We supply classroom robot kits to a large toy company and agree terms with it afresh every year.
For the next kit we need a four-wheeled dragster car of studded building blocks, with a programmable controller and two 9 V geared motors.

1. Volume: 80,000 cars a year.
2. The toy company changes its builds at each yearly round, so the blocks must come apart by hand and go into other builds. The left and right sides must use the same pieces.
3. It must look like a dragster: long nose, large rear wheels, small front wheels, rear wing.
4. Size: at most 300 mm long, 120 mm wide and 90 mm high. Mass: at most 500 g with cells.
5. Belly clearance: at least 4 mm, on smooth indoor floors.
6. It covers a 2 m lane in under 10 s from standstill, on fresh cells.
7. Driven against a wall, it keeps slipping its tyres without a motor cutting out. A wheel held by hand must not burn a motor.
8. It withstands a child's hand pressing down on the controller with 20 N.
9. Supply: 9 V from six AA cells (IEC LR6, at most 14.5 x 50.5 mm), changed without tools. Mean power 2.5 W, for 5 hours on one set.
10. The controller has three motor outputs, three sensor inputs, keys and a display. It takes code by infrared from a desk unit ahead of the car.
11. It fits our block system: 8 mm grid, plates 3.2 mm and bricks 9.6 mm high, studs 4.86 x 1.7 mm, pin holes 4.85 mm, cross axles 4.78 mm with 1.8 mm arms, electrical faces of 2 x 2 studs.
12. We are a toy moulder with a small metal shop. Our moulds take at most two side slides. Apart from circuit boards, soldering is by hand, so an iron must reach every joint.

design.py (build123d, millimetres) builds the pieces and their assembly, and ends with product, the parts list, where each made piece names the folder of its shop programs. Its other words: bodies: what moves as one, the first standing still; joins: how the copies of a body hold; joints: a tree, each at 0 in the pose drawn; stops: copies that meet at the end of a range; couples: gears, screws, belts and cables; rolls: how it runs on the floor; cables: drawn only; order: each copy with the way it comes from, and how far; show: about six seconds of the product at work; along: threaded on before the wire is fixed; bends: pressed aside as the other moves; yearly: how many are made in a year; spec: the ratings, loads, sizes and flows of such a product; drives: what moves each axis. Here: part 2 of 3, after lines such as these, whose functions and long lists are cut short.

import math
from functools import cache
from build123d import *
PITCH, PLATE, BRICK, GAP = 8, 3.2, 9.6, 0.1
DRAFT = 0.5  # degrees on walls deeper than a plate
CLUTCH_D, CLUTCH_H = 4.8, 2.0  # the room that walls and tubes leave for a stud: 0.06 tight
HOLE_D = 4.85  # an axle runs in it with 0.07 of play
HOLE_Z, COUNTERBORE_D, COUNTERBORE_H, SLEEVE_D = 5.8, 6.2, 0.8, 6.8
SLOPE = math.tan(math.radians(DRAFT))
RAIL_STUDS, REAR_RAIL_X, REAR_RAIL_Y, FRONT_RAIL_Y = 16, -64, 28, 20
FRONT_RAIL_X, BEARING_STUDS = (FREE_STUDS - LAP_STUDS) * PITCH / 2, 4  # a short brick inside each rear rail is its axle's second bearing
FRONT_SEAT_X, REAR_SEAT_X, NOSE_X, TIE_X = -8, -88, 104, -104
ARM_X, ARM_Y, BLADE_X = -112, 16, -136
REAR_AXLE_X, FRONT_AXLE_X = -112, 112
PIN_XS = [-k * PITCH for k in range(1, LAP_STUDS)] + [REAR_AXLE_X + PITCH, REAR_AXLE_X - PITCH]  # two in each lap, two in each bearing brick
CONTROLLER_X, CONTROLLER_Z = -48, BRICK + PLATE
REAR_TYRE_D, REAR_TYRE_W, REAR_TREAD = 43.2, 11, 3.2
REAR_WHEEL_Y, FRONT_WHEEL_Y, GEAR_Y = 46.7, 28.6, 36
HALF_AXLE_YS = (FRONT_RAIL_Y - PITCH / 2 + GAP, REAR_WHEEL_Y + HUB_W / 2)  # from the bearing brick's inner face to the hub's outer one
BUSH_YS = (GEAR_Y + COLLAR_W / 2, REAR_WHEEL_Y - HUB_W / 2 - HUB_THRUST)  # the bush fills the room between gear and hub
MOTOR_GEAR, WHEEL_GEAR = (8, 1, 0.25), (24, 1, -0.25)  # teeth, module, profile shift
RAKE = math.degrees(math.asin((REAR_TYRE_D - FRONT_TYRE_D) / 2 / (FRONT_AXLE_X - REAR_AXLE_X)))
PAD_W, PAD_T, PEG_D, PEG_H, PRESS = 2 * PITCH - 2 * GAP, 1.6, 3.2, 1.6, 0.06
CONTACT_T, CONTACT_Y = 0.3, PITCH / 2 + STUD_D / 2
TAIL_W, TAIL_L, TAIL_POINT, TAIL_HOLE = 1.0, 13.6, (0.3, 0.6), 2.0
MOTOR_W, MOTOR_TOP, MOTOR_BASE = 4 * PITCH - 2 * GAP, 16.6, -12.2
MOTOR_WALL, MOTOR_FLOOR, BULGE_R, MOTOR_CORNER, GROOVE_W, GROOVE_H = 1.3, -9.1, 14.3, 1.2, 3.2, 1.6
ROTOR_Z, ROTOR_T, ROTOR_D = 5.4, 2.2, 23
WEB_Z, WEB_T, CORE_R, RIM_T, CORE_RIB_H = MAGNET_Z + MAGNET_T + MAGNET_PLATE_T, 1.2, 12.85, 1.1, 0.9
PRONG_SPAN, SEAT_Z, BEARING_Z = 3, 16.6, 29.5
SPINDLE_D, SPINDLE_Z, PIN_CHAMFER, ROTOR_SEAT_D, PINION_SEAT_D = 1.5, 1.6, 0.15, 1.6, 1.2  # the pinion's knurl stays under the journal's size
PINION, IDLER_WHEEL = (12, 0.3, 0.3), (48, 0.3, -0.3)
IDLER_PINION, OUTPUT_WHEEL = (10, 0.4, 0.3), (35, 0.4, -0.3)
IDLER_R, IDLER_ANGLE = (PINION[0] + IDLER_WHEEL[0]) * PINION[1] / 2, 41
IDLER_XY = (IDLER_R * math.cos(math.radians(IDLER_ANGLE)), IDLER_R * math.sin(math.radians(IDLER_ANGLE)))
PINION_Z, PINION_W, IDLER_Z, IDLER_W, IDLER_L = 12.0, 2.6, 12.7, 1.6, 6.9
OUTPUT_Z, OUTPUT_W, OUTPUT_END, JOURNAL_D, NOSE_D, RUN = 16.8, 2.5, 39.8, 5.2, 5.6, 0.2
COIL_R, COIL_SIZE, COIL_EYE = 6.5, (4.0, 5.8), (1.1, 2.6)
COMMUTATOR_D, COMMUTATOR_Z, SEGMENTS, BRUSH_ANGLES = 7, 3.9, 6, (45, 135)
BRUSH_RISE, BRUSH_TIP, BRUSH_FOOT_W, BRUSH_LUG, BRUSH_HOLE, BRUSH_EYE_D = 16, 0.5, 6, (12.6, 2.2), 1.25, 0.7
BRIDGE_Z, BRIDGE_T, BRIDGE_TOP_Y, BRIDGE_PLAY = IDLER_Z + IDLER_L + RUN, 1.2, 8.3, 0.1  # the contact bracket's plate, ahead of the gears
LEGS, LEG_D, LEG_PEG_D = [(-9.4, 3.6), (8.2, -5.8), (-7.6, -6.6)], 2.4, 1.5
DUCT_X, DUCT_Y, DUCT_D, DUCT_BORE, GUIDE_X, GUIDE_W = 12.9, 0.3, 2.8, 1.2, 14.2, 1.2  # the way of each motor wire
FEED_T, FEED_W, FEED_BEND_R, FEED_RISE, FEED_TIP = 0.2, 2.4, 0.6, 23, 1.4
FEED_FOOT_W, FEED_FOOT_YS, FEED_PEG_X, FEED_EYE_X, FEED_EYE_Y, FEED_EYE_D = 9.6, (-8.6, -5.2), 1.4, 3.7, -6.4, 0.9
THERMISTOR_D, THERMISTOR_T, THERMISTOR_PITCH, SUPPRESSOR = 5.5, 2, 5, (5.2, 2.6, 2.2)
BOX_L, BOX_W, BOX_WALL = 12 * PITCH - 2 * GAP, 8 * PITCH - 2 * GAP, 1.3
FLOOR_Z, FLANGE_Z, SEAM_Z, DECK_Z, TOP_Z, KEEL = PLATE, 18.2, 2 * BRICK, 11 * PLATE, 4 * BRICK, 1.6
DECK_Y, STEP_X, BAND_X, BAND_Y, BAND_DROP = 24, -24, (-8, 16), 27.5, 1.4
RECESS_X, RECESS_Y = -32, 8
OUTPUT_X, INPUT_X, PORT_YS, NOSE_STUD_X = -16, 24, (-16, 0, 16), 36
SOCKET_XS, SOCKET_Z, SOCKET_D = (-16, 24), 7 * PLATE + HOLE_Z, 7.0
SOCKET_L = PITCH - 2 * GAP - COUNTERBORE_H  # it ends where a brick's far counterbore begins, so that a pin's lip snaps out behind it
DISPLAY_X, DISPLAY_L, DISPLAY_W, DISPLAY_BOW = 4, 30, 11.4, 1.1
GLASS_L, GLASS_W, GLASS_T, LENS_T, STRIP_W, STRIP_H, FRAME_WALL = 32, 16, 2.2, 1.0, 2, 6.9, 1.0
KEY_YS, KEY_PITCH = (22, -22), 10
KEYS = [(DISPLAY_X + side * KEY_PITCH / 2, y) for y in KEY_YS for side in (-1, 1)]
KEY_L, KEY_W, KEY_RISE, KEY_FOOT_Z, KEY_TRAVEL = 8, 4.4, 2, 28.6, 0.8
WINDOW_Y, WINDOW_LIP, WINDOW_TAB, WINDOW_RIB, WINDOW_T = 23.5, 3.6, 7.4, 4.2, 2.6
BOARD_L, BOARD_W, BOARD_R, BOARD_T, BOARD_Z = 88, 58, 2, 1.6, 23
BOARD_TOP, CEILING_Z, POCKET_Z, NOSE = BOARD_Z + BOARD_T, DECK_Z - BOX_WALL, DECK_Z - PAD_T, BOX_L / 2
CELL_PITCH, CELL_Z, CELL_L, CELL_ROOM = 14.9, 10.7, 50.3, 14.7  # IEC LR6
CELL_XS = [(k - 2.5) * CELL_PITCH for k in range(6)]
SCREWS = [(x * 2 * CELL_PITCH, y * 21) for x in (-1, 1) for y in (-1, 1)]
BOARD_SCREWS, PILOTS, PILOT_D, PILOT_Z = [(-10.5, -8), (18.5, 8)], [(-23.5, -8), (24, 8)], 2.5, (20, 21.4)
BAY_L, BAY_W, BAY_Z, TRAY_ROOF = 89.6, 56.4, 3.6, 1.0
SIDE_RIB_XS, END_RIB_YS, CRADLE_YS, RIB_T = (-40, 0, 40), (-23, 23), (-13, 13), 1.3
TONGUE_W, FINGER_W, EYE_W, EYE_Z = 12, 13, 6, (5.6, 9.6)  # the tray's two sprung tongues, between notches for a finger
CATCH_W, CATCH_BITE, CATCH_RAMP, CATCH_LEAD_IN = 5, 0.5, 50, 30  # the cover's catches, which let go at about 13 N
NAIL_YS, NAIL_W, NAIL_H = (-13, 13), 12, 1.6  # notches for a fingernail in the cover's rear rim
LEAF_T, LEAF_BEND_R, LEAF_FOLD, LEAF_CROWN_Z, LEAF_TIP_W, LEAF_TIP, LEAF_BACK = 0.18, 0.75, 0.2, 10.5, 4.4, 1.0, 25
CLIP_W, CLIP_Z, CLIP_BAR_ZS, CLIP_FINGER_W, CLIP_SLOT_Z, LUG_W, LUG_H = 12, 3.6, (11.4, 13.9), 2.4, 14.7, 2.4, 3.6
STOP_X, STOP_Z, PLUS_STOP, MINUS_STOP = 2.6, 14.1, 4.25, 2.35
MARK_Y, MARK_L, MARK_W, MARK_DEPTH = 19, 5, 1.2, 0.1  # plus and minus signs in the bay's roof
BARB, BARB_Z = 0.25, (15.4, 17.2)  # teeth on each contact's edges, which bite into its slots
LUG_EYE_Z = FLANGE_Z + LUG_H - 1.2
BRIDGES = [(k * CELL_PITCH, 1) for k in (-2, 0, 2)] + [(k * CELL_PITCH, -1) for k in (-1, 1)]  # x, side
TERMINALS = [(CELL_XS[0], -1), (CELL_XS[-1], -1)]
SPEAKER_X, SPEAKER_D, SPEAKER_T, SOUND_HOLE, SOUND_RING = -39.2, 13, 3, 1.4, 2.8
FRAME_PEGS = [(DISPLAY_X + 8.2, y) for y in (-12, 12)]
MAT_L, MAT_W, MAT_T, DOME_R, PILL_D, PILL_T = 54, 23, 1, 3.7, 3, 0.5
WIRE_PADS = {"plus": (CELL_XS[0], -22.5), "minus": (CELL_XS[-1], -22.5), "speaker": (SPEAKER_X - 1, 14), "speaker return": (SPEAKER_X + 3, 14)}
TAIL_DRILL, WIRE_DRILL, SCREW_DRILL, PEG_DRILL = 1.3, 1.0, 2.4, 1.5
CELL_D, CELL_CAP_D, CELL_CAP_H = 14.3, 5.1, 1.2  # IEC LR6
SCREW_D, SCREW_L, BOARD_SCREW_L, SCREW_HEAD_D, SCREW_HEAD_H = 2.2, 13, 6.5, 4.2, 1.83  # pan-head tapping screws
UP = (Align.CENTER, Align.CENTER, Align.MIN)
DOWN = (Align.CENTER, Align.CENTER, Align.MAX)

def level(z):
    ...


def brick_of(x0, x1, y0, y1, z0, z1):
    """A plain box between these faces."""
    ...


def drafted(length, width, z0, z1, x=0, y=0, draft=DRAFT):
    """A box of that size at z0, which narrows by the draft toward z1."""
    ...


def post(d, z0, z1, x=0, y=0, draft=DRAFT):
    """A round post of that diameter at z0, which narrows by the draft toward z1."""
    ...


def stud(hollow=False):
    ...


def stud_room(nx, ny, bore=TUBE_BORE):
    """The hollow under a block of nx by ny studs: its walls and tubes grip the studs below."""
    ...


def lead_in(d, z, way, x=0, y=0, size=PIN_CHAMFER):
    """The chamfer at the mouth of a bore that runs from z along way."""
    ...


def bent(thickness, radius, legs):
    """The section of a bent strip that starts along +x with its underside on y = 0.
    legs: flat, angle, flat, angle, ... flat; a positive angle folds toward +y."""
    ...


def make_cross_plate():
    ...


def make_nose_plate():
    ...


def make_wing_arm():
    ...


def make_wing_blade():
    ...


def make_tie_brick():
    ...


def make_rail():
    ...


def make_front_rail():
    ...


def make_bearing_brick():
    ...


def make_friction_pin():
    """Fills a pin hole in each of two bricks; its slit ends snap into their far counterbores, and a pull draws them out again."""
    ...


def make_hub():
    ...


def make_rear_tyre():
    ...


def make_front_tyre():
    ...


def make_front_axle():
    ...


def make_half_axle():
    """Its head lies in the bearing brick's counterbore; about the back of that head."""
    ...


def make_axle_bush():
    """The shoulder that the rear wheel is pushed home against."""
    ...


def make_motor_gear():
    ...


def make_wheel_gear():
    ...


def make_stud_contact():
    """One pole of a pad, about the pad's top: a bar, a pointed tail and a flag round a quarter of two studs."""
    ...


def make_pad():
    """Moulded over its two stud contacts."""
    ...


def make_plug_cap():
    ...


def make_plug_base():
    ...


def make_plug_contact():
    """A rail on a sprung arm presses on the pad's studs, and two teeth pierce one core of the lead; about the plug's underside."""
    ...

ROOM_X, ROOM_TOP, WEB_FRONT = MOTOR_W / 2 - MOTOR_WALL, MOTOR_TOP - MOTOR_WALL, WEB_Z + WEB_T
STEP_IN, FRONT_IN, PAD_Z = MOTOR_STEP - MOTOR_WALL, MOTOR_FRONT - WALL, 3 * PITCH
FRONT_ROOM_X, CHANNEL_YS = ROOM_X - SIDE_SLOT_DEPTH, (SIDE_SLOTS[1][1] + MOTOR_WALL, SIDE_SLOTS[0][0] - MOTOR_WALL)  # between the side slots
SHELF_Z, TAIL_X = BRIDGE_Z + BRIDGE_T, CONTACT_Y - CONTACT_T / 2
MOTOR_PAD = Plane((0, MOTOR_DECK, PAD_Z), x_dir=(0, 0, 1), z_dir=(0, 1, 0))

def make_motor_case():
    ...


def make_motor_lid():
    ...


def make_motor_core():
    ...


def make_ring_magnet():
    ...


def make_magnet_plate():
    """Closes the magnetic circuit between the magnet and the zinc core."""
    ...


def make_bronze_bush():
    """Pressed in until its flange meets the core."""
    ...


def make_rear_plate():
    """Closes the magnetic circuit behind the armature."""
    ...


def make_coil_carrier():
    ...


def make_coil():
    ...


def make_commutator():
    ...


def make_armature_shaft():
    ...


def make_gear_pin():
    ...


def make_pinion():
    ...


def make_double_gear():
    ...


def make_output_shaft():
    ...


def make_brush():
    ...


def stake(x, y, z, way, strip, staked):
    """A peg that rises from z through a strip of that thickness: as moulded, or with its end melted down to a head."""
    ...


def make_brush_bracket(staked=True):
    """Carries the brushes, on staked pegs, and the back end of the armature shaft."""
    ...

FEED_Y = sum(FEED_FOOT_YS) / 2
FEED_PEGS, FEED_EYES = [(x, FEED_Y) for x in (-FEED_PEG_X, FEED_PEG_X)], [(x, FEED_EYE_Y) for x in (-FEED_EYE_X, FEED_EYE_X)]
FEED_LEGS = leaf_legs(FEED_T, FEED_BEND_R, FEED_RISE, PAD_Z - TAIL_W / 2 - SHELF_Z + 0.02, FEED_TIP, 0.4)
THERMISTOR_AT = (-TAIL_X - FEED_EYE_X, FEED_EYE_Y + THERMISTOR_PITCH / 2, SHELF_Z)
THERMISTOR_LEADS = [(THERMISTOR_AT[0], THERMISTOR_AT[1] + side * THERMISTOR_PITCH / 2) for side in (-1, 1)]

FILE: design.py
def make_contact_bracket(staked=True):
    """Stands on the core, ahead of the gears. It carries the gear pin's end and all the motor's wiring, which is soldered in the open;
    two ducts lead the wires back past the gears."""
    half, low = FRONT_ROOM_X - BRIDGE_PLAY, MOTOR_FLOOR + 2 * GAP + BRIDGE_PLAY
    with BuildPart() as p:
        with BuildSketch(level(BRIDGE_Z)):
            with Locations((0, (low + BRIDGE_TOP_Y) / 2)):
                RectangleRounded(2 * half, BRIDGE_TOP_Y - low, 0.5)
            with Locations((0, sum(CHANNEL_YS) / 2)):  # keys that run in the case's channels
                RectangleRounded(2 * DUCT_X + DUCT_D, CHANNEL_YS[1] - CHANNEL_YS[0] - 2 * BRIDGE_PLAY, 0.5)
            Circle(NOSE_D / 2 + 1, mode=Mode.SUBTRACT)
            with Locations(IDLER_XY):
                Circle((SPINDLE_D + 0.04) / 2, mode=Mode.SUBTRACT)
            with Locations(*THERMISTOR_LEADS, (TAIL_X + FEED_EYE_X, FEED_EYE_Y)):
                Circle(FEED_EYE_D / 2, mode=Mode.SUBTRACT)
        extrude(amount=BRIDGE_T)
        add(lead_in(SPINDLE_D + 0.04, BRIDGE_Z, 1, *IDLER_XY), mode=Mode.SUBTRACT)
        for x, y in LEGS:
            add(post(LEG_D, BRIDGE_Z, WEB_FRONT, x, y))
        for x, y in LEGS[:2]:
            add(post(LEG_PEG_D + PRESS, WEB_FRONT, WEB_Z + 0.4, x, y, draft=0))
            add(post(LEG_PEG_D + PRESS, WEB_Z + 0.4, WEB_Z + GAP, x, y, draft=30))
        for side in (-1, 1):
            add(post(DUCT_D - GAP, BRIDGE_Z, STEP_IN, side * DUCT_X, DUCT_Y))
            add(post(DUCT_BORE, SHELF_Z, STEP_IN, side * DUCT_X, DUCT_Y), mode=Mode.SUBTRACT)
            for x, y in FEED_PEGS:
                add(stake(side * TAIL_X + x, y, SHELF_Z, 1, FEED_T, staked))
    return p.part


def make_feed_contact():
    """Its leaf presses on one tail of the motor's pad, which is plugged in last; about that tail's plane."""
    back, root = FEED_FOOT_YS
    with BuildPart() as p:
        with BuildSketch(level(SHELF_Z)):
            with Locations((0, FEED_Y)):
                Rectangle(FEED_FOOT_W, root - back)
            for places, d in ((FEED_PEGS, BRUSH_HOLE), (FEED_EYES, FEED_EYE_D)):
                with Locations(*places):
                    Circle(d / 2, mode=Mode.SUBTRACT)
        extrude(amount=FEED_T)
        side = Plane((0, root, SHELF_Z), x_dir=(0, 1, 0), z_dir=(1, 0, 0))
        extrude(side * bent(FEED_T, FEED_BEND_R, FEED_LEGS), amount=FEED_W / 2, both=True)
    return p.part


def make_thermistor():
    """A PTC disc on two leads that stand in the contact bracket; about the bracket's face."""
    height = THERMISTOR_D / 2 + 2
    with BuildPart() as p:
        with Locations((0, 0, height)):
            Cylinder(THERMISTOR_D / 2, THERMISTOR_T, rotation=(0, 90, 0))
        for side in (-1, 1):
            add(post(FEED_EYE_D - 0.2, height, -BRIDGE_T, 0, side * THERMISTOR_PITCH / 2, draft=0))
    return p.part


def make_suppressor():
    """A two-way suppressor diode, soldered across the feet of both feed contacts."""
    with BuildPart() as p:
        Box(*SUPPRESSOR, align=UP)
    return p.part


# ======== Controller: its pieces share the controller's origin
TONGUE_X = BAY_L / 2 + RIB_T - SLOPE * (FLANGE_Z - EYE_Z[0])  # the tongue's outer face, at the foot of its eye
CATCH_X, CATCH_ROOT = TONGUE_X - CATCH_BITE, BOX_L / 2 - BOX_WALL - SLOPE * (FLANGE_Z - EYE_Z[0])
CATCH_Z = EYE_Z[0] + 0.05 + CATCH_BITE / math.tan(math.radians(CATCH_RAMP))


def make_battery_cover():
    with BuildPart() as p:
        add(drafted(BOX_L, BOX_W, FLANGE_Z, 0))
        add(drafted(BOX_L - 2 * BOX_WALL, BOX_W - 2 * BOX_WALL, FLANGE_Z, FLOOR_Z), mode=Mode.SUBTRACT)
        extrude(stud_room(12, 8), amount=CLUTCH_H, mode=Mode.SUBTRACT)
        with BuildSketch(Plane.YZ):  # the underside rises toward each side
            for side in (-1, 1):
                Polygon(*[(side * (DECK_Y + 3.4), 0), (side * BOX_W / 2, 0), (side * BOX_W / 2, KEEL)][::side], align=None)
        extrude(amount=BOX_L, both=True, mode=Mode.SUBTRACT)
        with BuildSketch(Plane.XZ):  # a catch on each end wall
            reach = CATCH_ROOT + GAP - CATCH_X
            below, above = (reach / math.tan(math.radians(angle)) for angle in (CATCH_RAMP, CATCH_LEAD_IN))
            catch = Polygon((CATCH_X, CATCH_Z), (CATCH_X + reach, CATCH_Z - below), (CATCH_X + reach, CATCH_Z + 0.6 + above), (CATCH_X, CATCH_Z + 0.6), align=None)
            mirror(catch, Plane.YZ)
        extrude(amount=CATCH_W / 2, both=True)
        for side in (-1, 1):  # and under it a window for the steel that forms it
            add(brick_of(side * CATCH_X, side * (CATCH_ROOT - 0.02), -CATCH_W / 2, CATCH_W / 2, 0, FLOOR_Z), mode=Mode.SUBTRACT)
        for y in NAIL_YS:
            add(drafted(4 * BOX_WALL, NAIL_W, FLANGE_Z, FLANGE_Z - NAIL_H, -BOX_L / 2, y, draft=10), mode=Mode.SUBTRACT)
    return p.part


def clip_edges():
    """(x, side, way) of each edge of a cell contact; way points from the contact into its slot."""
    wide = [(x, side, CELL_PITCH + CLIP_W) for x, side in BRIDGES] + [(x, side, CLIP_W) for x, side in TERMINALS]
    return [(x + way * (w - PRESS) / 2, side, way) for x, side, w in wide for way in (-1, 1)]


@cache
def cell_stop(reach):
    """A rib that stands so far off the bay's wall at y = 0, with a lead-in for the cell."""
    ramp = reach / 5
    with BuildPart() as p:
        with BuildSketch(Plane.YZ):
            Polygon((-0.4, FLANGE_Z), (-0.4, STOP_Z), (reach - ramp, STOP_Z), (reach - 0.03, STOP_Z + 1.8 * ramp), (reach, FLANGE_Z), align=None)
        extrude(amount=RIB_T, both=True)
        add(drafted(RIB_T, BAY_W, FLANGE_Z, STOP_Z), mode=Mode.INTERSECT)
    return p.part


def make_battery_tray():
    """Its flange is the green line round the controller; the bay hangs below it, inside the cover."""
    inner_l, inner_w, roof = BOX_L - 2 * BOX_WALL, BOX_W - 2 * BOX_WALL, FLANGE_Z + TRAY_ROOF
    with BuildPart() as p:
        add(brick_of(-BOX_L / 2, BOX_L / 2, -BOX_W / 2, BOX_W / 2, FLANGE_Z, roof))
        add(drafted(BAY_L + 2.6, BAY_W + 2.8, FLANGE_Z, BAY_Z))
        for x in SIDE_RIB_XS:  # ribs that centre the cover and keep it from rattling
            add(drafted(RIB_T, inner_w + PRESS, FLANGE_Z, BAY_Z, x=x))
        for y in END_RIB_YS:
            add(drafted(inner_l + PRESS, RIB_T, FLANGE_Z, BAY_Z, y=y))
        outermost = lambda e: abs(e.center().X) > inner_l / 2 - 0.2 or abs(e.center().Y) > inner_w / 2 - 0.2
        chamfer(p.faces().sort_by(Axis.Z)[0].edges().filter_by(lambda e: e.length < RIB_T - GAP and outermost(e)), 0.3)  # the ribs' lead-in
        add(drafted(BAY_L, BAY_W, FLANGE_Z, BAY_Z, draft=-DRAFT), mode=Mode.SUBTRACT)
        for side in (-1, 1):  # in each end wall a tongue with an eye for the cover's catch, between two notches
            for y in (-(TONGUE_W + FINGER_W) / 2, (TONGUE_W + FINGER_W) / 2):
                add(drafted(4, FINGER_W, BAY_Z, FLANGE_Z, side * BAY_L / 2, y), mode=Mode.SUBTRACT)
            add(brick_of(side * BAY_L / 2, side * NOSE, -EYE_W / 2, EYE_W / 2, *EYE_Z), mode=Mode.SUBTRACT)
        with BuildSketch(Plane.XZ) as cradle:
            with Locations((0, FLANGE_Z)):
                Rectangle(BAY_L - CELL_PITCH, 4.6, align=(Align.CENTER, Align.MAX))
            with Locations(*[(x, CELL_Z) for x in CELL_XS]):
                Circle(CELL_ROOM / 2, mode=Mode.SUBTRACT)
        rib = extrude(cradle.sketch, amount=1, both=True, mode=Mode.PRIVATE) & drafted(BOX_L, RIB_T, FLANGE_Z, BAY_Z, draft=1)
        with Locations(*[(0, y) for y in CRADLE_YS]):
            add(rib)
        for x, side, way in clip_edges():  # slots for the cell contacts
            wall = side * BAY_W / 2
            add(drafted(1.8, 2, FLANGE_Z, CLIP_SLOT_Z, x + way * 0.9, wall - side * 0.7))
            add(drafted(2.2, 1.2, FLANGE_Z, CLIP_SLOT_Z, x + way * 0.3, wall - side * (LEAF_T + GAP + 0.62)))
        for k, x in enumerate(CELL_XS):  # stops and signs at both ends of each cell
            for side in (-1, 1):
                plus = side == (1 if k % 2 else -1)
                with Locations(Pos(x, side * BAY_W / 2) * Rot(0, 0, 90 + 90 * side)), GridLocations(2 * STOP_X, 0, 2, 1):
                    add(cell_stop(PLUS_STOP if plus else MINUS_STOP))
                with Locations((x, side * MARK_Y, FLANGE_Z)), PolarLocations(0, 2 if plus else 1, angular_range=180):
                    Box(MARK_L, MARK_W, MARK_DEPTH, align=UP, mode=Mode.SUBTRACT)
        with BuildSketch(level(roof)):  # lip that locates the shell and backs the window
            Rectangle(inner_l - 0.2, inner_w - 0.2)
            Rectangle(inner_l - 2.2, inner_w - 2.2, mode=Mode.SUBTRACT)
            with Locations((inner_l / 2, 0)):
                Rectangle(4, 2 * WINDOW_Y + 4, mode=Mode.SUBTRACT)
            with Locations((BOX_L / 2 - WINDOW_T - 0.55, 0)):
                Rectangle(1, 2 * WINDOW_Y - 4)
        extrude(amount=1.2)
        for x, y in SCREWS:
            add(post(5, roof, BOARD_Z, x, y))
            add(post(2.6, BOARD_Z, FLANGE_Z, x, y), mode=Mode.SUBTRACT)
        for x, y in KEYS:  # a rib under each key leads its force from the board to the bay's wall
            inner, outer = abs(y) - 2, inner_w / 2 - 0.6
            add(drafted(RIB_T, outer - inner, roof, BOARD_Z, x, math.copysign((inner + outer) / 2, y)))
        for x, side in TERMINALS:
            add(brick_of(x - LUG_W / 2 - 0.3, x + LUG_W / 2 + 0.3, side * BAY_W / 2, side * (BAY_W / 2 - 1.1), FLANGE_Z, roof), mode=Mode.SUBTRACT)
    return p.part


@cache
def shell_form(inset):
    """The top shell's outside, or its room with inset = the wall: three bands with sloping shoulders."""
    half, end = BOX_W / 2 + 1, BOX_L / 2 + 1
    bands = [(-end, end, DECK_Z, DECK_Y, PLATE), (-end, STEP_X - inset, TOP_Z, DECK_Y, PLATE),
             (BAND_X[0] + inset, BAND_X[1] - inset, DECK_Z, BAND_Y, BAND_DROP)]
    with BuildPart() as p:
        for x0, x1, top, flat, drop in bands:
            with BuildSketch(Plane.YZ):
                edge = top - inset - drop * (half - flat) / (BOX_W / 2 - flat)
                right = [(half, SEAM_Z), (half, edge), (flat, top - inset)]
                Polygon(*right, *[(-y, z) for y, z in reversed(right)], align=None)
            section = extrude(amount=end, both=True, mode=Mode.PRIVATE)
            add(section & drafted(x1 - x0 + 2 * SLOPE * (POCKET_Z - SEAM_Z), 2 * BOX_W, SEAM_Z, TOP_Z, (x0 + x1) / 2))
        add(drafted(BOX_L - 2 * inset, BOX_W - 2 * inset, SEAM_Z, TOP_Z), mode=Mode.INTERSECT)
        add(drafted(2 * (RECESS_X + inset + end), 2 * (RECESS_Y + inset), DECK_Z - inset, TOP_Z, -end, draft=-DRAFT), mode=Mode.SUBTRACT)
    return p.part


@cache
def display_outline(less=0.0):
    w, l = DISPLAY_W / 2 - less, DISPLAY_L / 2 - less
    with BuildSketch() as s:
        with BuildLine():
            for side in (-1, 1):
                ThreePointArc((side * w, -l), (side * (w + DISPLAY_BOW), 0), (side * w, l))
                Line((-w, side * l), (w, side * l))
        make_face()
    return s.sketch


@cache
def window_notch(less=0.0):
    """The infrared window's lip and tab, seen from above, about the controller's nose."""
    with BuildSketch() as s:
        Rectangle(WINDOW_LIP - less, 2 * (WINDOW_Y - less), align=(Align.MAX, Align.CENTER))
        Rectangle(WINDOW_TAB - less, 2 * (WINDOW_RIB - less), align=(Align.MAX, Align.CENTER))
    return s.sketch


PORTS = [(x, y) for x in (OUTPUT_X, INPUT_X) for y in PORT_YS]
TAILS = [(x + side * (CONTACT_Y - CONTACT_T / 2), y) for x, y in PORTS for side in (-1, 1)]


def make_top_shell():
    sockets = [Plane((x, side * BOX_W / 2, SOCKET_Z), x_dir=(1, 0, 0), z_dir=(0, -side, 0)) for x in SOCKET_XS for side in (-1, 1)]
    with BuildPart() as inside:  # floors of the pad pockets and bosses of the side sockets
        for x in (OUTPUT_X, INPUT_X):
            add(drafted(2 * PITCH + 2.4, 2 * DECK_Y + 2.8, POCKET_Z - 1.2, DECK_Z - 0.8, x, draft=-DRAFT))
        for wall in sockets:
            add(wall * post(SOCKET_D, 1, SOCKET_L, draft=0))
            add(drafted(SOCKET_D, SOCKET_L - 1, SOCKET_Z, DECK_Z, wall.origin.X, wall.origin.Y + wall.z_dir.Y * (SOCKET_L + 1) / 2, draft=-DRAFT))
        add(shell_form(BOX_WALL / 2), mode=Mode.INTERSECT)
    with BuildPart() as p:
        add(shell_form(0))
        add(shell_form(BOX_WALL), mode=Mode.SUBTRACT)
        add(inside.part)
        for x in (OUTPUT_X, INPUT_X):  # pockets for the port pads
            add(brick_of(x - PITCH, x + PITCH, -DECK_Y, DECK_Y, POCKET_Z, DECK_Z), mode=Mode.SUBTRACT)
        for wall in sockets:  # pin sockets of the block system
            add(wall * post(HOLE_D, 0, PITCH, draft=0), mode=Mode.SUBTRACT)
            add(wall * post(COUNTERBORE_D, 0, COUNTERBORE_H, draft=0), mode=Mode.SUBTRACT)
        for x, y in SCREWS + BOARD_SCREWS:  # bosses
            top = TOP_Z - BOX_WALL if x < STEP_X else POCKET_Z - 1.2
            add(post(4.8, top, BOARD_TOP, x, y, draft=0.7))
            add(post(0.8 * SCREW_D, BOARD_TOP, top, x, y, draft=0.7), mode=Mode.SUBTRACT)
        for x, y in PILOTS:  # pins that find the board before the pads' tails reach it
            add(post(PILOT_D, POCKET_Z - 1.2, PILOT_Z[1], x, y))
            add(post(PILOT_D - 2 * SLOPE * (POCKET_Z - 1.2 - PILOT_Z[1]), PILOT_Z[1], PILOT_Z[0], x, y, draft=20))
        for y in KEY_YS:  # ribs that hold the key mat down
            add(drafted(1.2, KEY_L, CEILING_Z, BOARD_TOP + MAT_T, DISPLAY_X, y))
        add(post(SPEAKER_D + 2.4, CEILING_Z, CEILING_Z - SPEAKER_T, SPEAKER_X))
        add(post(SPEAKER_D + GAP, CEILING_Z, CEILING_Z - SPEAKER_T, SPEAKER_X, draft=0), mode=Mode.SUBTRACT)
        with BuildSketch(level(DECK_Z)):  # sound holes in the floor of the recess
            with Locations((SPEAKER_X, 0)):
                Circle(SOUND_HOLE / 2)
                with PolarLocations(SOUND_RING, 6):
                    Circle(SOUND_HOLE / 2)
        extrude(amount=-BOX_WALL, mode=Mode.SUBTRACT)
        with BuildSketch(level(DECK_Z)):
            with Locations(*PORTS):
                Circle((PEG_D - PRESS) / 2)
            with Locations(*TAILS):
                Circle(TAIL_HOLE / 2)
            with Locations(*KEYS):
                RectangleRounded(KEY_W + 0.4, KEY_L + 0.4, 1.2)
            with Locations((DISPLAY_X, 0)):
                add(display_outline())
            with Locations((NOSE, 0)):
                add(window_notch())
        extrude(amount=-PAD_T - 1.3, mode=Mode.SUBTRACT)
        with BuildSketch(Plane.YZ.offset(NOSE)):
            lean = SLOPE * (DECK_Z - SEAM_Z)
            Polygon((WINDOW_Y + lean, SEAM_Z), (WINDOW_Y, DECK_Z), (-WINDOW_Y, DECK_Z), (-WINDOW_Y - lean, SEAM_Z), align=None)
        extrude(amount=-2, mode=Mode.SUBTRACT)
        with Locations((NOSE_STUD_X, 0, DECK_Z), (STEP_X - PITCH / 2, 0, TOP_Z)), GridLocations(0, PITCH, 1, 6):
            add(stud())
        with Locations(*[(STEP_X - 2 * PITCH, y, TOP_Z) for y in (-ARM_Y, ARM_Y)]), GridLocations(PITCH, PITCH, 2, 2):
            add(stud())
    return p.part


def make_infrared_window():
    """Two panes and a bowed middle rib, with a lip on top; flanges behind the shell's walls trap it."""
    edge, back, relief = WINDOW_Y - GAP, NOSE - WINDOW_T, 1.2
    with BuildPart() as p:
        with BuildSketch(level(SEAM_Z)) as plan:
            with Locations(*[(back, side * (edge + WINDOW_RIB) / 2) for side in (-1, 1)]):
                Rectangle(WINDOW_T, edge - WINDOW_RIB, align=(Align.MIN, Align.CENTER))
            fillet(plan.vertices().group_by(Axis.X)[-1], relief)
            with BuildLine():
                rib = ThreePointArc((NOSE - relief, -WINDOW_RIB), (NOSE, 0), (NOSE - relief, WINDOW_RIB))
                Polyline(rib @ 1, (back, WINDOW_RIB), (back, -WINDOW_RIB), rib @ 0)
            make_face()
        extrude(amount=DECK_Z - SEAM_Z)
        with BuildSketch(level(CEILING_Z)):
            with Locations((NOSE, 0)):
                add(window_notch(GAP))
                Rectangle(2 * WINDOW_T, BOX_W, mode=Mode.SUBTRACT)
        extrude(amount=BOX_WALL)
        add(brick_of(NOSE - WINDOW_LIP - 1, back, -edge, edge, CEILING_Z - 1.1, CEILING_Z))
        add(brick_of(back, back + 1.1, -edge - 1.6, edge + 1.6, SEAM_Z, CEILING_Z - 1.1))
    return p.part


GLASS_Z = CEILING_Z - LENS_T - GLASS_T
STRIP_X = DISPLAY_X - GLASS_W / 2 + STRIP_W / 2


def make_lens():
    with BuildPart() as p:
        with Locations((DISPLAY_X, 0, CEILING_Z)):
            Box(GLASS_W, GLASS_L, LENS_T, align=DOWN)
        extrude(Pos(DISPLAY_X, 0, CEILING_Z) * display_outline(GAP), amount=BOX_WALL - 0.2)
    return p.part


def make_display():
    return brick_of(DISPLAY_X - GLASS_W / 2, DISPLAY_X + GLASS_W / 2, -GLASS_L / 2, GLASS_L / 2, GLASS_Z, GLASS_Z + GLASS_T)


def make_contact_strip():  # squeezed by 12 % between the glass and the board
    return brick_of(STRIP_X - STRIP_W / 2, STRIP_X + STRIP_W / 2, -GLASS_L / 2 + 0.2, GLASS_L / 2 - 0.2, BOARD_TOP, BOARD_TOP + STRIP_H)


def make_display_frame():
    w, l = GLASS_W + 2 * GAP, GLASS_L + 2 * GAP
    with BuildPart() as p:
        add(drafted(w + 2 * FRAME_WALL + 0.2, l + 2 * FRAME_WALL + 0.2, BOARD_TOP, CEILING_Z, DISPLAY_X))
        add(drafted(w, l, CEILING_Z, BOARD_TOP, DISPLAY_X), mode=Mode.SUBTRACT)
        add(drafted(FRAME_WALL + GAP, l + 1, BOARD_TOP, GLASS_Z, STRIP_X + (STRIP_W + FRAME_WALL) / 2 + GAP))
        for x, y in FRAME_PEGS:
            add(drafted(2, 1.8, BOARD_TOP, GLASS_Z, x - 0.2, y))
            add(post(1.4, BOARD_TOP, BOARD_Z, x, y, draft=2))
    return p.part

def make_key():
    """About its place in the deck."""
    flange_z = CEILING_Z - 1
    with BuildPart() as p:
        with BuildSketch(level(flange_z)):
            RectangleRounded(KEY_W, KEY_L, 1)
        extrude(amount=DECK_Z + KEY_RISE - flange_z, taper=DRAFT)
        chamfer(p.faces().sort_by(Axis.Z)[-1].edges(), 0.3)
        with BuildSketch(level(flange_z)):
            RectangleRounded(KEY_W + 1.4, KEY_L + 1.2, 1)
        extrude(amount=CEILING_Z - flange_z)
        add(drafted(KEY_W, KEY_L - 1, flange_z, KEY_FOOT_Z))
        add(drafted(KEY_W - 2.1, KEY_L - 3.1, KEY_FOOT_Z, DECK_Z + KEY_RISE - 1.2), mode=Mode.SUBTRACT)
    return p.part


def make_carbon_pill():
    """Bridges two lands of the board; about its place in the deck."""
    return post(PILL_D, BOARD_TOP + KEY_TRAVEL, BOARD_TOP + KEY_TRAVEL + PILL_T, draft=0)


def make_key_mat():
    """Moulded over four carbon pills; each dome springs its key back."""
    z, top = BOARD_TOP, KEY_FOOT_Z + 0.15  # each key presses its dome in a little
    with BuildPart() as dome:
        with BuildSketch(Plane.XZ):
            under = [(0, z + KEY_TRAVEL + PILL_T), (PILL_D / 2 + 0.2, z + KEY_TRAVEL + PILL_T), (1.9, z + 2), (3, z + 0.7), (3, z), (DOME_R, z)]
            over = [(DOME_R, z + MAT_T), (3.45, z + MAT_T), (2.3, z + 2.4), (2.3, top), (0, top)]
            Polygon(*under, *over, align=None)
        revolve(axis=Axis.Z)
    with BuildPart() as p:
        with BuildSketch(level(z)):
            with Locations((DISPLAY_X, 0)):
                RectangleRounded(MAT_W, MAT_L, 2)
                Rectangle(GLASS_W + 2 * FRAME_WALL + 0.6, GLASS_L + 2 * FRAME_WALL + 0.6, mode=Mode.SUBTRACT)
            with Locations(*KEYS):
                Circle(DOME_R - 0.4, mode=Mode.SUBTRACT)
        extrude(amount=MAT_T)
        with Locations(*KEYS):
            add(dome.part)
    return p.part


def make_board():
    with BuildPart() as p:
        with BuildSketch():
            RectangleRounded(BOARD_L, BOARD_W, BOARD_R)
            for places, d in ((SCREWS + BOARD_SCREWS + PILOTS, SCREW_DRILL), (TAILS, TAIL_DRILL), (FRAME_PEGS, PEG_DRILL), (WIRE_PADS.values(), WIRE_DRILL)):
                with Locations(*places):
                    Circle(d / 2, mode=Mode.SUBTRACT)
        extrude(amount=BOARD_T)
    return p.part


# A leaf runs down the wall from the contact's bar, folds back, and climbs to its crown on the cell's axis.
FOLD_R = LEAF_BEND_R + LEAF_T
FOLD_Z = CLIP_Z + FOLD_R
LEAF_CLIMB = ((BAY_W - CELL_L) / 2 + 0.02 - 2 * FOLD_R - LEAF_FOLD, LEAF_CROWN_Z - FOLD_Z)
LEAF_RISE = math.degrees(math.atan2(*LEAF_CLIMB))
LEAF_LEGS = [CLIP_BAR_ZS[0] - FOLD_Z, 90, LEAF_FOLD, 90 - LEAF_RISE, math.hypot(*LEAF_CLIMB), LEAF_RISE + LEAF_BACK, LEAF_TIP]
LEAF_TAPER_ZS = (FOLD_Z + 0.5, LEAF_CROWN_Z - 0.7)


def cell_contact(xs, lug):
    """A bar against the bay's wall at y = 0, with a barbed finger at each end and a folded leaf toward +y at each x."""
    edge, (low, high) = xs[-1] + CLIP_W / 2, CLIP_BAR_ZS
    with BuildPart() as leaf:
        side = Plane((0, 0, low), x_dir=(0, 0, -1), z_dir=(1, 0, 0))
        extrude(side * bent(LEAF_T, LEAF_BEND_R, LEAF_LEGS), amount=CLIP_W / 2, both=True)
        with BuildSketch(Plane.XZ.offset(-FOLD_R)):
            taper = [(CLIP_W / 2, LEAF_TAPER_ZS[0]), (CLIP_W / 2, high), (LEAF_TIP_W / 2, high), (LEAF_TIP_W / 2, LEAF_TAPER_ZS[1])]
            mirror(Polygon(*taper, align=None), Plane.YZ)
        extrude(amount=CLIP_W, dir=(0, 1, 0), mode=Mode.SUBTRACT)
    with BuildPart() as p:
        add(brick_of(-edge, edge, 0, LEAF_T, low, FLANGE_Z))
        add(brick_of(CLIP_FINGER_W - edge, edge - CLIP_FINGER_W, 0, LEAF_T, high, FLANGE_Z), mode=Mode.SUBTRACT)
        with BuildSketch(Plane.XZ):
            mirror(Polygon((edge, BARB_Z[0]), (edge + BARB, BARB_Z[0]), (edge, BARB_Z[1]), align=None), Plane.YZ)
        extrude(amount=LEAF_T, dir=(0, 1, 0))
        with Locations(*[(x, 0) for x in xs]):
            add(leaf.part)
        if lug:
            add(brick_of(-LUG_W / 2, LUG_W / 2, 0, LEAF_T, high, FLANGE_Z + LUG_H))
            with Locations((0, 0, LUG_EYE_Z)):
                Cylinder(WIRE_DRILL / 2, 2, rotation=(90, 0, 0), mode=Mode.SUBTRACT)
    return p.part


def make_cell_bridge():
    return cell_contact([-CELL_PITCH / 2, CELL_PITCH / 2], lug=False)


def make_cell_terminal():
    return cell_contact([0], lug=True)


def make_cell():
    with BuildPart() as p:
        Cylinder(CELL_D / 2, CELL_L - CELL_CAP_H, align=UP)
        chamfer(p.edges().filter_by(GeomType.CIRCLE), 0.4)
        Cylinder(CELL_CAP_D / 2, CELL_L, align=UP)
    return p.part


def make_speaker():
    with BuildPart() as p:
        Cylinder(SPEAKER_D / 2, SPEAKER_T, align=DOWN)
        add(post(SPEAKER_D - 2, 0, -1, draft=70), mode=Mode.SUBTRACT)
    return p.part


def tapping_screw(length):
    with BuildPart() as p:
        with BuildSketch(Plane.XZ):
            shank = [(0, -length), (0.2, -length), (SCREW_D / 2, 0.8 * SCREW_D - length), (SCREW_D / 2, 0)]
            head = [(SCREW_HEAD_D / 2, 0), (SCREW_HEAD_D / 2, 0.58 * SCREW_HEAD_H), (SCREW_HEAD_D / 3, SCREW_HEAD_H), (0, SCREW_HEAD_H)]
            Polygon(*shank, *head, align=None)
        revolve(axis=Axis.Z)
        with Locations((0, 0, SCREW_HEAD_H)), PolarLocations(0, 2, angular_range=180):
            Box(2, 0.5, 1, align=DOWN, mode=Mode.SUBTRACT)
    return p.part


def make_screw():
    return tapping_screw(SCREW_L)


def make_board_screw():
    return tapping_screw(BOARD_SCREW_L)


# ======== Places: the chassis is raked so that all four tyres stand on the floor
CAR = Pos(REAR_AXLE_X, 0, REAR_TYRE_D / 2) * Rot(0, RAKE, 0) * Pos(-REAR_AXLE_X, 0, -HOLE_Z)
BOX = CAR * Pos(CONTROLLER_X, 0, CONTROLLER_Z)
ACROSS, SIDES = Rot(0, 0, 90), (-1, 1)  # copy 1 is on the right, copy 2 on the left
MOTOR_Z = BRICK - MOTOR_BASE
TIE_Z, WING_Z = MOTOR_Z + MOTOR_TOP, CONTROLLER_Z + TOP_Z
CROSS_PLATES = [(FRONT_SEAT_X, -PLATE), (FRONT_SEAT_X, BRICK), (REAR_SEAT_X, BRICK), (TIE_X, TIE_Z + BRICK)]


def on_axis(x, y, z, side):
    """A place whose z points outward on that side."""
    return CAR * Pos(x, side * y, z) * Rot(0, 0, 90 + 90 * side) * Rot(90, 0, 0)


MOTORS = [on_axis(REAR_AXLE_X, 0, MOTOR_Z, side) for side in SIDES]
MOTOR_PADS = [motor * MOTOR_PAD.location for motor in MOTORS]
PORT_PADS = [BOX * Pos(x, y, DECK_Z) * Rot(0, 0, 90 if y > 0 else -90) for x, y in PORTS]
PLUGS = [PORT_PADS[0], PORT_PADS[2], *MOTOR_PADS]  # outputs C and A, right and left motor; the car can't run without them
HALF_TURN = [Rot(0, 0, 0), Rot(0, 0, 180)]


def in_bay(x, side):
    return BOX * Pos(x, side * BAY_W / 2, 0) * Rot(0, 0, 90 + 90 * side)


if __name__ == "__main__":
    rail, cross_plate, nose_plate, wing_arm = make_rail(), make_cross_plate(), make_nose_plate(), make_wing_arm()
    front_rail, bearing_brick, friction_pin = make_front_rail(), make_bearing_brick(), make_friction_pin()
    hub, rear_tyre, front_tyre, half_axle = make_hub(), make_rear_tyre(), make_front_tyre(), make_half_axle()
    axle_bush, wheel_gear, motor_gear = make_axle_bush(), make_wheel_gear(), make_motor_gear()
    case, lid, core, magnet, bronze = make_motor_case(), make_motor_lid(), make_motor_core(), make_ring_magnet(), make_bronze_bush()
    magnet_plate, rear_plate, carrier, coil, commutator = make_magnet_plate(), make_rear_plate(), make_coil_carrier(), make_coil(), make_commutator()
    spindle, pinion, gear_pin, double_gear = make_armature_shaft(), make_pinion(), make_gear_pin(), make_double_gear()
    output_shaft, bracket, brush, thermistor = make_output_shaft(), make_brush_bracket(), make_brush(), make_thermistor()
    contact_bracket, feed_contact, suppressor, board_screw = make_contact_bracket(), make_feed_contact(), make_suppressor(), make_board_screw()
    pad, stud_contact, plug_cap, plug_base, plug_contact = make_pad(), make_stud_contact(), make_plug_cap(), make_plug_base(), make_plug_contact()
    key, pill, bridge, terminal, cell, screw = make_key(), make_carbon_pill(), make_cell_bridge(), make_cell_terminal(), make_cell(), make_screw()
    assembly = Compound(children=[
        *[CAR * Pos(REAR_RAIL_X, side * REAR_RAIL_Y, 0) * rail for side in SIDES],  # Rail
        *[CAR * Pos(FRONT_RAIL_X, side * FRONT_RAIL_Y, 0) * front_rail for side in SIDES],  # Front rail
        *[CAR * Pos(REAR_AXLE_X, side * FRONT_RAIL_Y, 0) * bearing_brick for side in SIDES],  # Bearing brick
        *[on_axis(x, (REAR_RAIL_Y + FRONT_RAIL_Y) / 2, HOLE_Z, side) * ACROSS * friction_pin for side in SIDES for x in PIN_XS],  # Friction pin
        *[CAR * Pos(x, 0, z) * ACROSS * cross_plate for x, z in CROSS_PLATES],  # Cross plate
        *[CAR * Pos(NOSE_X, 0, z) * ACROSS * nose_plate for z in (-PLATE, BRICK)],  # Nose plate
        CAR * Pos(TIE_X, 0, TIE_Z) * ACROSS * make_tie_brick(),  # Tie brick-1
        *[CAR * Pos(ARM_X, side * ARM_Y, WING_Z) * wing_arm for side in SIDES],  # Wing arm
        CAR * Pos(BLADE_X, 0, WING_Z + PLATE) * ACROSS * make_wing_blade(),  # Wing blade-1
        *[on_axis(x, y, HOLE_Z, side) * hub for x, y in ((REAR_AXLE_X, REAR_WHEEL_Y), (FRONT_AXLE_X, FRONT_WHEEL_Y)) for side in SIDES],  # Hub
        *[on_axis(REAR_AXLE_X, REAR_WHEEL_Y, HOLE_Z, side) * rear_tyre for side in SIDES],  # Rear tyre
        *[on_axis(FRONT_AXLE_X, FRONT_WHEEL_Y, HOLE_Z, side) * front_tyre for side in SIDES],  # Front tyre
        on_axis(FRONT_AXLE_X, 0, HOLE_Z, -1) * make_front_axle(),  # Front axle-1
        *[on_axis(REAR_AXLE_X, HALF_AXLE_YS[0], HOLE_Z, side) * half_axle for side in SIDES],  # Half axle
        *[on_axis(REAR_AXLE_X, sum(BUSH_YS) / 2, HOLE_Z, side) * axle_bush for side in SIDES],  # Axle bush
        *[on_axis(REAR_AXLE_X, GEAR_Y, HOLE_Z, side) * wheel_gear for side in SIDES],  # Wheel gear
        *[motor * Pos(0, 0, GEAR_Y + GAP) * motor_gear for motor in MOTORS],  # Motor gear
        *[motor * case for motor in MOTORS],  # Motor case
        *[motor * lid for motor in MOTORS],  # Motor lid
        *[motor * core for motor in MOTORS],  # Motor core
        *[motor * magnet for motor in MOTORS],  # Ring magnet
        *[motor * magnet_plate for motor in MOTORS],  # Magnet plate
        *[motor * bronze for motor in MOTORS],  # Bronze bush
        *[motor * rear_plate for motor in MOTORS],  # Rear plate
        *[motor * carrier for motor in MOTORS],  # Coil carrier
        *[motor * Rot(0, 0, 120 * k) * Pos(COIL_R, 0, ROTOR_Z) * coil for motor in MOTORS for k in range(3)],  # Armature coil
        *[motor * commutator for motor in MOTORS],  # Commutator
        *[motor * spindle for motor in MOTORS],  # Armature shaft
        *[motor * Pos(0, 0, PINION_Z) * Rot(0, 0, IDLER_ANGLE) * pinion for motor in MOTORS],  # Pinion
        *[motor * Pos(IDLER_XY) * gear_pin for motor in MOTORS],  # Gear pin
        *[motor * Pos(*IDLER_XY, IDLER_Z) * Rot(0, 0, IDLER_ANGLE + 180) * double_gear for motor in MOTORS],  # Double gear
        *[motor * output_shaft for motor in MOTORS],  # Output shaft
        *[motor * bracket for motor in MOTORS],  # Brush bracket
        *[motor * Rot(0, 0, angle) * brush for motor in MOTORS for angle in BRUSH_ANGLES],  # Brush
        *[motor * Pos(THERMISTOR_AT) * thermistor for motor in MOTORS],  # Thermistor
        *[motor * contact_bracket for motor in MOTORS],  # Contact bracket
        *[motor * Pos(side * TAIL_X, 0) * feed_contact for motor in MOTORS for side in SIDES],  # Feed contact
        *[motor * Pos(0, FEED_Y, SHELF_Z + FEED_T) * suppressor for motor in MOTORS],  # Suppressor
        *[place * pad for place in PORT_PADS[:3] + MOTOR_PADS],  # Black pad
        *[place * pad for place in PORT_PADS[3:]],  # Grey pad
        *[place * turn * stud_contact for place in PORT_PADS[:3] + MOTOR_PADS + PORT_PADS[3:] for turn in HALF_TURN],  # Stud contact
        *[place * plug_cap for place in PLUGS],  # Plug cap
        *[place * plug_base for place in PLUGS],  # Plug base
        *[place * turn * plug_contact for place in PLUGS for turn in HALF_TURN],  # Plug contact
        BOX * make_top_shell(),  # Top shell-1
        BOX * make_battery_tray(),  # Battery tray-1
        BOX * make_battery_cover(),  # Battery cover-1
        BOX * make_infrared_window(),  # Infrared window-1
        BOX * make_lens(),  # Lens-1
        BOX * make_display(),  # Display-1
        BOX * make_contact_strip(),  # Contact strip-1
        BOX * make_display_frame(),  # Display frame-1
        BOX * make_key_mat(),  # Key mat-1
        *[BOX * Pos(at) * pill for at in KEYS],  # Carbon pill
        BOX * Pos(KEYS[0]) * key,  # Power key-1
        BOX * Pos(KEYS[1]) * key,  # View key-1
        BOX * Pos(KEYS[2]) * key,  # Run key-1
        BOX * Pos(KEYS[3]) * key,  # Program key-1
        BOX * Pos(0, 0, BOARD_Z) * make_board(),  # Board-1
        BOX * Pos(SPEAKER_X, 0, CEILING_Z) * make_speaker(),  # Speaker-1
        *[in_bay(x, side) * bridge for x, side in BRIDGES],  # Cell bridge
        *[in_bay(x, side) * terminal for x, side in TERMINALS],  # Cell terminal
        *[BOX * Pos(x, 0, CELL_Z) * Rot(90 + 180 * k, 0, 0) * Pos(0, 0, -CELL_L / 2) * cell for k, x in enumerate(CELL_XS)],  # Cell
        *[BOX * Pos(x, y, FLANGE_Z) * Rot(180, 0, 0) * screw for x, y in SCREWS],  # Screw
        *[BOX * Pos(x, y, BOARD_Z) * Rot(180, 0, 0) * board_screw for x, y in BOARD_SCREWS],  # Board screw
    ])


def made(folder, material, finish, **more):
    return {"folder": folder, "material": material, "finish": finish, **more}


BLACK, GREY, YELLOW, GREEN = "#303030 plastic", "#cfd1d0 plastic", "#ffdc1e plastic", "#1c9e34 plastic"
ACETAL = "acetal (POM)"
PIECES = {
    "Rail": made("rail", "ABS", BLACK),
    "Front rail": made("front_rail", "ABS", BLACK),
    "Bearing brick": made("bearing_brick", "ABS", BLACK),
    "Friction pin": made("friction_pin", ACETAL, BLACK),
    "Cross plate": made("cross_plate", "ABS", GREY),
    "Nose plate": made("nose_plate", "ABS", GREY),
    "Tie brick": made("tie_brick", "ABS", BLACK),
    "Wing arm": made("wing_arm", "ABS", GREEN),
    "Wing blade": made("wing_blade", "ABS", GREY),
    "Hub": made("hub", "ABS", YELLOW),
    "Rear tyre": made("rear_tyre", "rubber NR", "black rubber"),
    "Front tyre": made("front_tyre", "rubber NR", "black rubber"),
    "Front axle": made("front_axle", ACETAL, BLACK),
    "Half axle": made("half_axle", ACETAL, BLACK),
    "Axle bush": made("axle_bush", "ABS", GREY),
    "Wheel gear": made("wheel_gear", ACETAL, GREY),
    "Motor gear": made("motor_gear", "PA6", GREY),
    "Motor case": made("motor_case", "ABS", GREY),
    "Motor lid": made("motor_lid", "ABS", GREY),
    "Motor core": made("motor_core", "zinc", "zinc"),
    "Ring magnet": {"bought": "motor ring magnet NdFeB N50H 20 x 6 x 1.6, four poles, nickel plated", "finish": "nickel", "grams": 3.4},
    "Magnet plate": made("magnet_plate", "steel DC01", "zinc steel"),
    "Bronze bush": {"bought": "oil-filled sintered bronze flanged bush 1.5 x 3 x 4, flange 4 x 0.4", "finish": "bronze", "material": "sintered bronze", "grams": 0.15},
    "Rear plate": made("rear_plate", "steel DC01", "zinc steel"),
    "Coil carrier": made("coil_carrier", "PBT-GF30", "grey plastic"),
    "Armature coil": {"bought": "self-bonded motor air coil 11.6 x 8 x 2.2, 650 turns, 37 ohm, for 9 V", "finish": "copper", "material": "copper", "grams": 0.8},
    "Commutator": {"bought": "face commutator 7 x 1.5, six segments, opposite ones linked", "finish": "copper", "grams": 0.2},
    "Armature shaft": made("armature_shaft", "stainless steel 420", "stainless steel"),
    "Pinion": made("pinion", "PA6", "grey plastic"),
    "Gear pin": made("gear_pin", "stainless steel 304", "stainless steel"),
    "Double gear": made("double_gear", ACETAL, BLACK),
    "Output shaft": made("output_shaft", "PA6", BLACK),
    "Brush bracket": made("brush_bracket", "PA6", "white plastic", set=True),
    "Brush": made("brush", "phosphor bronze", "bronze", flexible=True),
    "Thermistor": {"bought": "PTC thermistor 3 ohm, holds 0.12 A, trips at 0.19 A, disc 5.5", "finish": "blue plastic", "grams": 0.2},
    "Contact bracket": made("contact_bracket", "PA6", "white plastic", set=True),
    "Feed contact": made("feed_contact", "phosphor bronze", "nickel", flexible=True),
    "Suppressor": {"bought": "two-way suppressor diode SMAJ15CA, 15 V", "finish": "black plastic", "grams": 0.06},
    "Black pad": made("pad", "ABS", "#262626 plastic"),
    "Grey pad": made("pad", "ABS", "#77777a plastic"),
    "Stud contact": made("stud_contact", "brass C260", "nickel"),
    "Plug cap": made("plug_cap", "ABS", "#262626 plastic"),
    "Plug base": made("plug_base", "ABS", "#262626 plastic"),
    "Plug contact": made("plug_contact", "phosphor bronze", "nickel", flexible=True),
    "Top shell": made("top_shell", "ABS", YELLOW),
    "Battery tray": made("battery_tray", "ABS", GREEN),
    "Battery cover": made("battery_cover", "ABS", "#8a8478 plastic"),
    "Infrared window": made("infrared_window", "PC", "#2c2c32 plastic"),
    "Lens": made("lens", "PC", "clear"),
    "Display": {"bought": "segment LCD glass 32 x 16, 5 V, 28 lands", "finish": "#a4a8ac plastic", "material": "glass", "grams": 2.8},
    "Contact strip": {"bought": "elastomer LCD connector strip 31.6 x 6.9 x 2", "finish": "pink rubber", "material": "silicone", "grams": 0.5},
    "Display frame": made("display_frame", "ABS", "white plastic"),
    "Key mat": made("key_mat", "silicone", "grey rubber"),
    "Carbon pill": {"bought": "conductive carbon rubber pill 3 x 0.5", "finish": "black rubber", "material": "silicone", "grams": 0.01},
    "Power key": made("key", "ABS", "#e6173a plastic"),
    "View key": made("key", "ABS", "#202020 plastic"),
    "Run key": made("key", "ABS", GREEN),
    "Program key": made("key", "ABS", GREY),
    "Board": made("board", "FR4", "green"),
    "Speaker": {"bought": "miniature speaker 13 mm, 100 ohm, 0.2 W", "finish": "black plastic", "grams": 1.2},
    "Cell bridge": made("cell_bridge", "stainless spring steel 301", "nickel", flexible=True),
    "Cell terminal": made("cell_terminal", "stainless spring steel 301", "nickel", flexible=True),
    "Cell": {"bought": "CELL AA", "grams": 23.5},
    "Screw": {"bought": "TAPPING 2.2x13"},
    "Board screw": {"bought": "TAPPING 2.2x6.5"},
}


def spot(place, x=0, y=0, z=0):
    return [round(v, 3) for v in (place * Pos(x, y, z)).position]


def way(place, x, y, z):
    return [round(v, 6) for v in ((place * Pos(x, y, z)).position - place.position).normalized()]


def copies(name, *numbers):
    return [f"{name}-{n}" for n in numbers]


def put(names, place=CAR, direction=(0, 0, 1), travel=20):
    return {"put": names if isinstance(names, list) else [names], "from": way(place, *direction), "travel": travel}


def group(name, first, *steps):
    return {"group": name, "steps": [{"put": first if isinstance(first, list) else [first]}, *steps]}


PADS = copies("Black pad", 1, 2, 3, 4, 5) + copies("Grey pad", 1, 2, 3)
PAD_CONTACTS = {name: copies("Stud contact", 2 * k + 1, 2 * k + 2) for k, name in enumerate(PADS)}
KEY_NAMES, PILLS = ["Power key", "View key", "Run key", "Program key"], copies("Carbon pill", 1, 2, 3, 4)
HANDS, BACK, FRONT, BELOW = {1: "right", 2: "left"}, (0, 0, -1), (0, 0, 1), (0, 0, -1)
AXIS = [0, 1, 0]

BODIES = {"frame": ["Rail-1"], "front axle": ["Front axle-1", *copies("Hub", 3, 4), *copies("Front tyre", 1, 2)]}
JOINTS = [{"name": "front axle", "type": "hinge", "on": "frame", "moves": "front axle", "at": spot(CAR, FRONT_AXLE_X, 0, HOLE_Z), "axis": AXIS}]
JOINS, COUPLES, DRIVES, STOPS, ORDER = [], [], [], [], []

# Blocks hold each other by the grip of their studs.
RAILS, FRONT_RAILS = copies("Rail", 1, 2), copies("Front rail", 1, 2)
STUDDED = {
    "Cross plate-1": RAILS + FRONT_RAILS, "Cross plate-2": RAILS + FRONT_RAILS, "Cross plate-3": RAILS,
    "Nose plate-1": FRONT_RAILS, "Nose plate-2": FRONT_RAILS, "Battery cover-1": copies("Cross plate", 2, 3),
    "Motor case-1": ["Rail-1", "Bearing brick-1"], "Motor case-2": ["Rail-2", "Bearing brick-2"],
    "Tie brick-1": [*copies("Motor case", 1, 2), *copies("Plug cap", 3, 4), "Cross plate-4"],
    "Wing arm-1": ["Cross plate-4", "Top shell-1", "Wing blade-1"], "Wing arm-2": ["Cross plate-4", "Top shell-1", "Wing blade-1"],
}
JOINS += [[a, b, "press"] for a, others in STUDDED.items() for b in others]

# Pads and plugs; a plug's base is welded in ultrasonically, over its lead.
for name, contacts in PAD_CONTACTS.items():
    JOINS += [[name, contact, "overmould"] for contact in contacts]
    ORDER.append(group(name, contacts, put(name)))

for n, (place, seat) in enumerate(zip(PLUGS, copies("Black pad", 1, 3, 4, 5)), 1):
    rails = copies("Plug contact", 2 * n - 1, 2 * n)
    JOINS += [[f"Plug base-{n}", f"Plug cap-{n}", "weld"], [f"Plug base-{n}", seat, "press"]]
    ORDER.append(group(f"plug {n}", f"Plug cap-{n}", put(rails, place, BELOW, 8), put(f"Plug base-{n}", place, BELOW, 8)))

# Each motor: 0.0165 V s, 26 ohm, a 3 ohm thermistor and 14 : 1 inside, so 360 rpm free and 0.058 N m stalled at 9 V.
# On its cells, behind diode and driver, it stalls at 0.27 A and 0.05 N m. The 3 : 1 outside and the axle's bearings pass 76 %:
# 115 rpm, 0.26 m/s, 0.05 N m rated and 0.115 N m stalled at the wheel.
# The motor's lid and pad are welded ultrasonically; the coils are bonded into their carrier. Each press ends on a shoulder.
MESHES = [("output", "wheel", MOTOR_GEAR, WHEEL_GEAR, ("Motor gear", "Wheel gear")),
          ("double gear", "output", IDLER_PINION, OUTPUT_WHEEL, ("Double gear", "Output shaft")),
          ("armature", "double gear", PINION, IDLER_WHEEL, ("Pinion", "Double gear"))]
DRIVE_JOINS = [
    ("Half axle", "Wheel gear", "press"), ("Half axle", "Hub", "press"), ("Hub", "Rear tyre", "snap"),
    ("Output shaft", "Motor gear", "press"), ("Armature shaft", "Coil carrier", "press"), ("Armature shaft", "Commutator", "press"),
    ("Armature shaft", "Pinion", "press"), ("Bronze bush", "Motor core", "press"), ("Gear pin", "Motor core", "press"),
    ("Magnet plate", "Motor core", "glue"), ("Ring magnet", "Magnet plate", "glue"), ("Motor lid", "Motor case", "weld"),
    ("Contact bracket", "Motor core", "press"),
]
for n, hand in HANDS.items():
    motor, motor_pad, coils = MOTORS[n - 1], f"Black pad-{n + 3}", copies("Armature coil", 3 * n - 2, 3 * n - 1, 3 * n)
    one = lambda name: f"{name}-{n}"
    brushes, feeds = copies("Brush", 2 * n - 1, 2 * n), copies("Feed contact", 2 * n - 1, 2 * n)
    pins = copies("Friction pin", *range(4 * n - 3, 4 * n + 1))
    BODIES[f"{hand} wheel"] = [one(name) for name in ("Half axle", "Axle bush", "Wheel gear", "Hub", "Rear tyre")]
    BODIES[f"{hand} output"] = [one("Output shaft"), one("Motor gear")]
    BODIES[f"{hand} double gear"] = [one("Double gear")]
    BODIES[f"{hand} armature"] = [one(name) for name in ("Armature shaft", "Coil carrier", "Commutator", "Pinion")] + coils
    bearings = {"wheel": spot(CAR, REAR_AXLE_X, SIDES[n - 1] * REAR_RAIL_Y, HOLE_Z), "output": spot(motor, z=BEARING_Z),
                "double gear": spot(motor, *IDLER_XY, IDLER_Z), "armature": spot(motor, z=WEB_Z)}
    for body, at in bearings.items():
        JOINTS.append({"name": f"{hand} {body}", "type": "hinge", "on": "frame", "moves": f"{hand} {body}", "at": at, "axis": AXIS})
    for follows, drive, small, large, pair in MESHES:
        COUPLES.append({"follows": f"{hand} {follows}", "drive": f"{hand} {drive}", "ratio": -large[0] / small[0], "between": [one(name) for name in pair]})
    DRIVES.append({"joint": f"{hand} wheel", "by": [one("Ring magnet"), coils[0]], "rated": 0.05, "peak": 0.115, "speed": 690, "brake": False})
    JOINS += [[one(a), one(b), how] for a, b, how in DRIVE_JOINS] + [[coil, one("Coil carrier"), "glue"] for coil in coils]
    JOINS += [[motor_pad, one("Motor case"), "weld"], [one("Thermistor"), feeds[0], "solder"], *[[one("Suppressor"), feed, "solder"] for feed in feeds]]
    JOINS += [[one("Brush bracket"), brush, "stake"] for brush in brushes] + [[one("Contact bracket"), feed, "stake"] for feed in feeds]
    JOINS += [[pin, one(brick), "snap"] for pin, inner in zip(pins, 2 * ["Front rail"] + 2 * ["Bearing brick"]) for brick in ("Rail", inner)]
    JOINS += [["Front axle-1", f"Hub-{n + 2}", "press"], [f"Hub-{n + 2}", one("Front tyre"), "snap"]]
    ORDER += [
        group(f"{hand} armature", one("Armature shaft"),
              put(one("Coil carrier"), motor, BACK), put(coils, motor, FRONT), put(one("Commutator"), motor, BACK)),
        group(f"{hand} contacts", feeds, put(one("Contact bracket"), motor, BACK), put([one("Thermistor"), one("Suppressor")], motor, FRONT)),
        group(f"{hand} brushes", brushes, put(one("Brush bracket"), motor, FRONT)),  # the strips lie in a nest, and their bracket is laid on and staked
        group(f"{hand} works", one("Motor core"),
              put([one("Bronze bush"), one("Gear pin")], motor, BACK),
              put(one("Magnet plate"), motor, BACK), put(one("Ring magnet"), motor, BACK),  # magnetised in place, a pole over each brush
              put(f"@{hand} armature", motor, BACK), put(one("Pinion"), motor, FRONT), put(one("Double gear"), motor, FRONT),
              put(one("Output shaft"), motor, FRONT), put(f"@{hand} contacts", motor, FRONT, 35),
              put(one("Rear plate"), motor, BACK), put(f"@{hand} brushes", motor, BACK)),  # both wires are soldered now, and the works run on test
        group(f"{hand} motor", one("Motor case"),
              put(f"@{hand} works", motor, BACK, 45), put(one("Motor lid"), motor, BACK), put(f"@{motor_pad}")),
        group(f"{hand} side", one("Rail"), put(pins, motor, BACK), put([one("Front rail"), one("Bearing brick")], motor, BACK),
              put(one("Half axle"), motor, BACK, 40), put(one("Wheel gear"), motor, FRONT, 25), put(one("Axle bush"), motor, FRONT)),
        group(f"{hand} rear wheel", one("Hub"), put(one("Rear tyre"), motor, FRONT)),
        group(f"{hand} front wheel", f"Hub-{n + 2}", put(one("Front tyre"), motor, FRONT))]

# Controller; its pads are welded in ultrasonically. Two screws draw the board down; then tails and wires are soldered, and the tray goes on.
for name, (x, y) in zip(KEY_NAMES, KEYS):
    joint = name.lower()
    BODIES[joint] = [f"{name}-1"]
    JOINTS.append({"name": joint, "type": "slide", "on": "frame", "moves": joint, "at": spot(BOX, x, y, DECK_Z), "axis": way(BOX, 0, 0, 1),
                   "range": [-KEY_TRAVEL, 0]})
    STOPS.append({"joint": joint, "at": 0, "between": [f"{name}-1", "Top shell-1"]})

PORT_NAMES, CLIPS = PADS[:3] + PADS[5:], copies("Cell bridge", 1, 2, 3, 4, 5) + copies("Cell terminal", 1, 2)
JOINS += [[name, "Top shell-1", "weld"] for name in PORT_NAMES] + [["Speaker-1", "Top shell-1", "glue"]]
JOINS += [[contact, "Board-1", "solder"] for name in PORT_NAMES for contact in PAD_CONTACTS[name]]
JOINS += [[name, "Battery tray-1", "press"] for name in CLIPS]  # held by their barbs
JOINS += [["Battery cover-1", "Battery tray-1", "snap"]]  # ramps, so that a pull opens it for the cells
JOINS += [["Key mat-1", name, "overmould"] for name in PILLS]
